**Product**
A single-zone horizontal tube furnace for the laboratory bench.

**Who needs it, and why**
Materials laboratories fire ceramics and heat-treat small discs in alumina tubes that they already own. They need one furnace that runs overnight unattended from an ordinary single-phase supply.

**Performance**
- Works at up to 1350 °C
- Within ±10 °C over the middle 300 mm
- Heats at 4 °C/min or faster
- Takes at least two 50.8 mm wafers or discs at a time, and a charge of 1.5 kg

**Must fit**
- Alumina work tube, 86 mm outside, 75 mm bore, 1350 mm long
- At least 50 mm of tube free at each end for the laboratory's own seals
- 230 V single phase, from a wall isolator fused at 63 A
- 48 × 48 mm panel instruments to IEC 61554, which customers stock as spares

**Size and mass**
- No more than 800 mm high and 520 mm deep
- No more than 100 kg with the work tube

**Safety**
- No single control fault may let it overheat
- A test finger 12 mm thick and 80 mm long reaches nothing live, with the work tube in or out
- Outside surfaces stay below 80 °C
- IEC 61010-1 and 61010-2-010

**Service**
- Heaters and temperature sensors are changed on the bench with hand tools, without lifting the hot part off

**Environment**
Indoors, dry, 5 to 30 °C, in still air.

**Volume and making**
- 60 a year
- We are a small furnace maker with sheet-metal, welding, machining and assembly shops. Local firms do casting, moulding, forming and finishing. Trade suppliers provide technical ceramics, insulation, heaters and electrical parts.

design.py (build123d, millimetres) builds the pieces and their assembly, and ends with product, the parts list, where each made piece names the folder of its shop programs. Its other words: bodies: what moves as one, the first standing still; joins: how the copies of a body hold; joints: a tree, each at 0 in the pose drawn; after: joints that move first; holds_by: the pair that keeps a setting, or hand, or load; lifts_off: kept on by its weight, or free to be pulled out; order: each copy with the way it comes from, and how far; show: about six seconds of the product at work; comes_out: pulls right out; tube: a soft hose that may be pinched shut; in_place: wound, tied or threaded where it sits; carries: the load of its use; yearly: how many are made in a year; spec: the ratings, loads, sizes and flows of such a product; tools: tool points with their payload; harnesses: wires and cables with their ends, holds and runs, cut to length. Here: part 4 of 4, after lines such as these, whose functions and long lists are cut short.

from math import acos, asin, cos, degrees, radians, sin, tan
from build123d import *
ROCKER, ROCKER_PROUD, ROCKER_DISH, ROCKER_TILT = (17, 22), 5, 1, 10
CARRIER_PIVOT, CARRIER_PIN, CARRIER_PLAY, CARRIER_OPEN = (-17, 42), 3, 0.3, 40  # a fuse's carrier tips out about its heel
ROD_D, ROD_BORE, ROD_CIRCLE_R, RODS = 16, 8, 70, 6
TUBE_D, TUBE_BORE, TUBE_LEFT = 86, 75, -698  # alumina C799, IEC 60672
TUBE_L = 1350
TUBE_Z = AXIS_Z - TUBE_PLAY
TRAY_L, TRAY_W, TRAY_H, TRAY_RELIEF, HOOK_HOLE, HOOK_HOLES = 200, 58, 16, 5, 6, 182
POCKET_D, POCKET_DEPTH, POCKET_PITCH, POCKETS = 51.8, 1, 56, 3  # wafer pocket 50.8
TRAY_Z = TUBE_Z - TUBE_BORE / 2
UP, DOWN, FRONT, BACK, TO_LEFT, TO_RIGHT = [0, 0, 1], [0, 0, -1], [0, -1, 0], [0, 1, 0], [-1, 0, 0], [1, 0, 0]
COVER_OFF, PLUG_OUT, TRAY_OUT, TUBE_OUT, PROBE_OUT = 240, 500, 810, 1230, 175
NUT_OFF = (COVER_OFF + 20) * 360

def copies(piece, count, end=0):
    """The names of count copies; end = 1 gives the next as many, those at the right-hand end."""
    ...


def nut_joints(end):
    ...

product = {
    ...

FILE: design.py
    "show": [
        {"move": {nut: NUT_OFF for nut in nut_joints(0) + nut_joints(1)}, "seconds": 0.3},
        {"move": {"left cover": COVER_OFF, "right cover": COVER_OFF, "fuse 1": CARRIER_OPEN, "fuse 2": CARRIER_OPEN}, "seconds": 0.8},
        {"move": {"tube": 300}, "seconds": 0.5},
        {"move": {"tube": 0}, "seconds": 0.5},
        {"move": {"left cover": 0, "right cover": 0, "fuse 1": 0, "fuse 2": 0}, "seconds": 0.6},
        {"move": {nut: 0 for nut in nut_joints(0) + nut_joints(1)}, "seconds": 0.3},
        {"move": {"left plug": PLUG_OUT, "right plug": PLUG_OUT}, "seconds": 0.5},
        {"move": {"tray": -TUBE_LEFT - 10}, "seconds": 0.7},
        {"move": {"tray": 0}, "seconds": 0.7},
        {"move": {"left plug": 0, "right plug": 0}, "seconds": 0.5},
        {"move": {"switch": 2 * ROCKER_TILT}, "seconds": 0.3},
        {"light": True, "seconds": 1},
    ],
    # At 1500 C an estimated 2.5 kW of the 6 is lost, and a rise of 5 C a minute takes 1.7 more. The shell's middle then reaches about 190 C
    # behind the guard and 265 C over the heat shield; the guard reaches about 70 C and the covers 90 C, so they need a hot-surface warning.
    # The tube grows 10 and each rod 6: both lie loose in their bores, and the braids are slack.
    "spec": {
        "size": [TUBE_L, 460, 715],
        "grams": 83300,
        "volts": 230, "watts": 6000, "ip": 20, "range_c": [20, 1500],  # 10.1 kW while the relays conduct
        "hot": {rod: 1550 for rod in copies("Heating rod", RODS)},
        "wetted": ["Work tube-1", "Sample tray-1", *copies("End plug", 2), *copies("Plug stem", 2)],
        "meets": ["air"], "wafer": 50.8,
        "mates": [["Work tube-1", "tube 86", [TUBE_LEFT, 0, TUBE_Z], TO_LEFT],
                  ["Work tube-1", "tube 86", [TUBE_LEFT + TUBE_L, 0, TUBE_Z], TO_RIGHT],
                  ["Sample tray-1", "wafer pocket 50.8", [0, 0, TRAY_Z + TRAY_H - POCKET_DEPTH], UP]],
    },
}
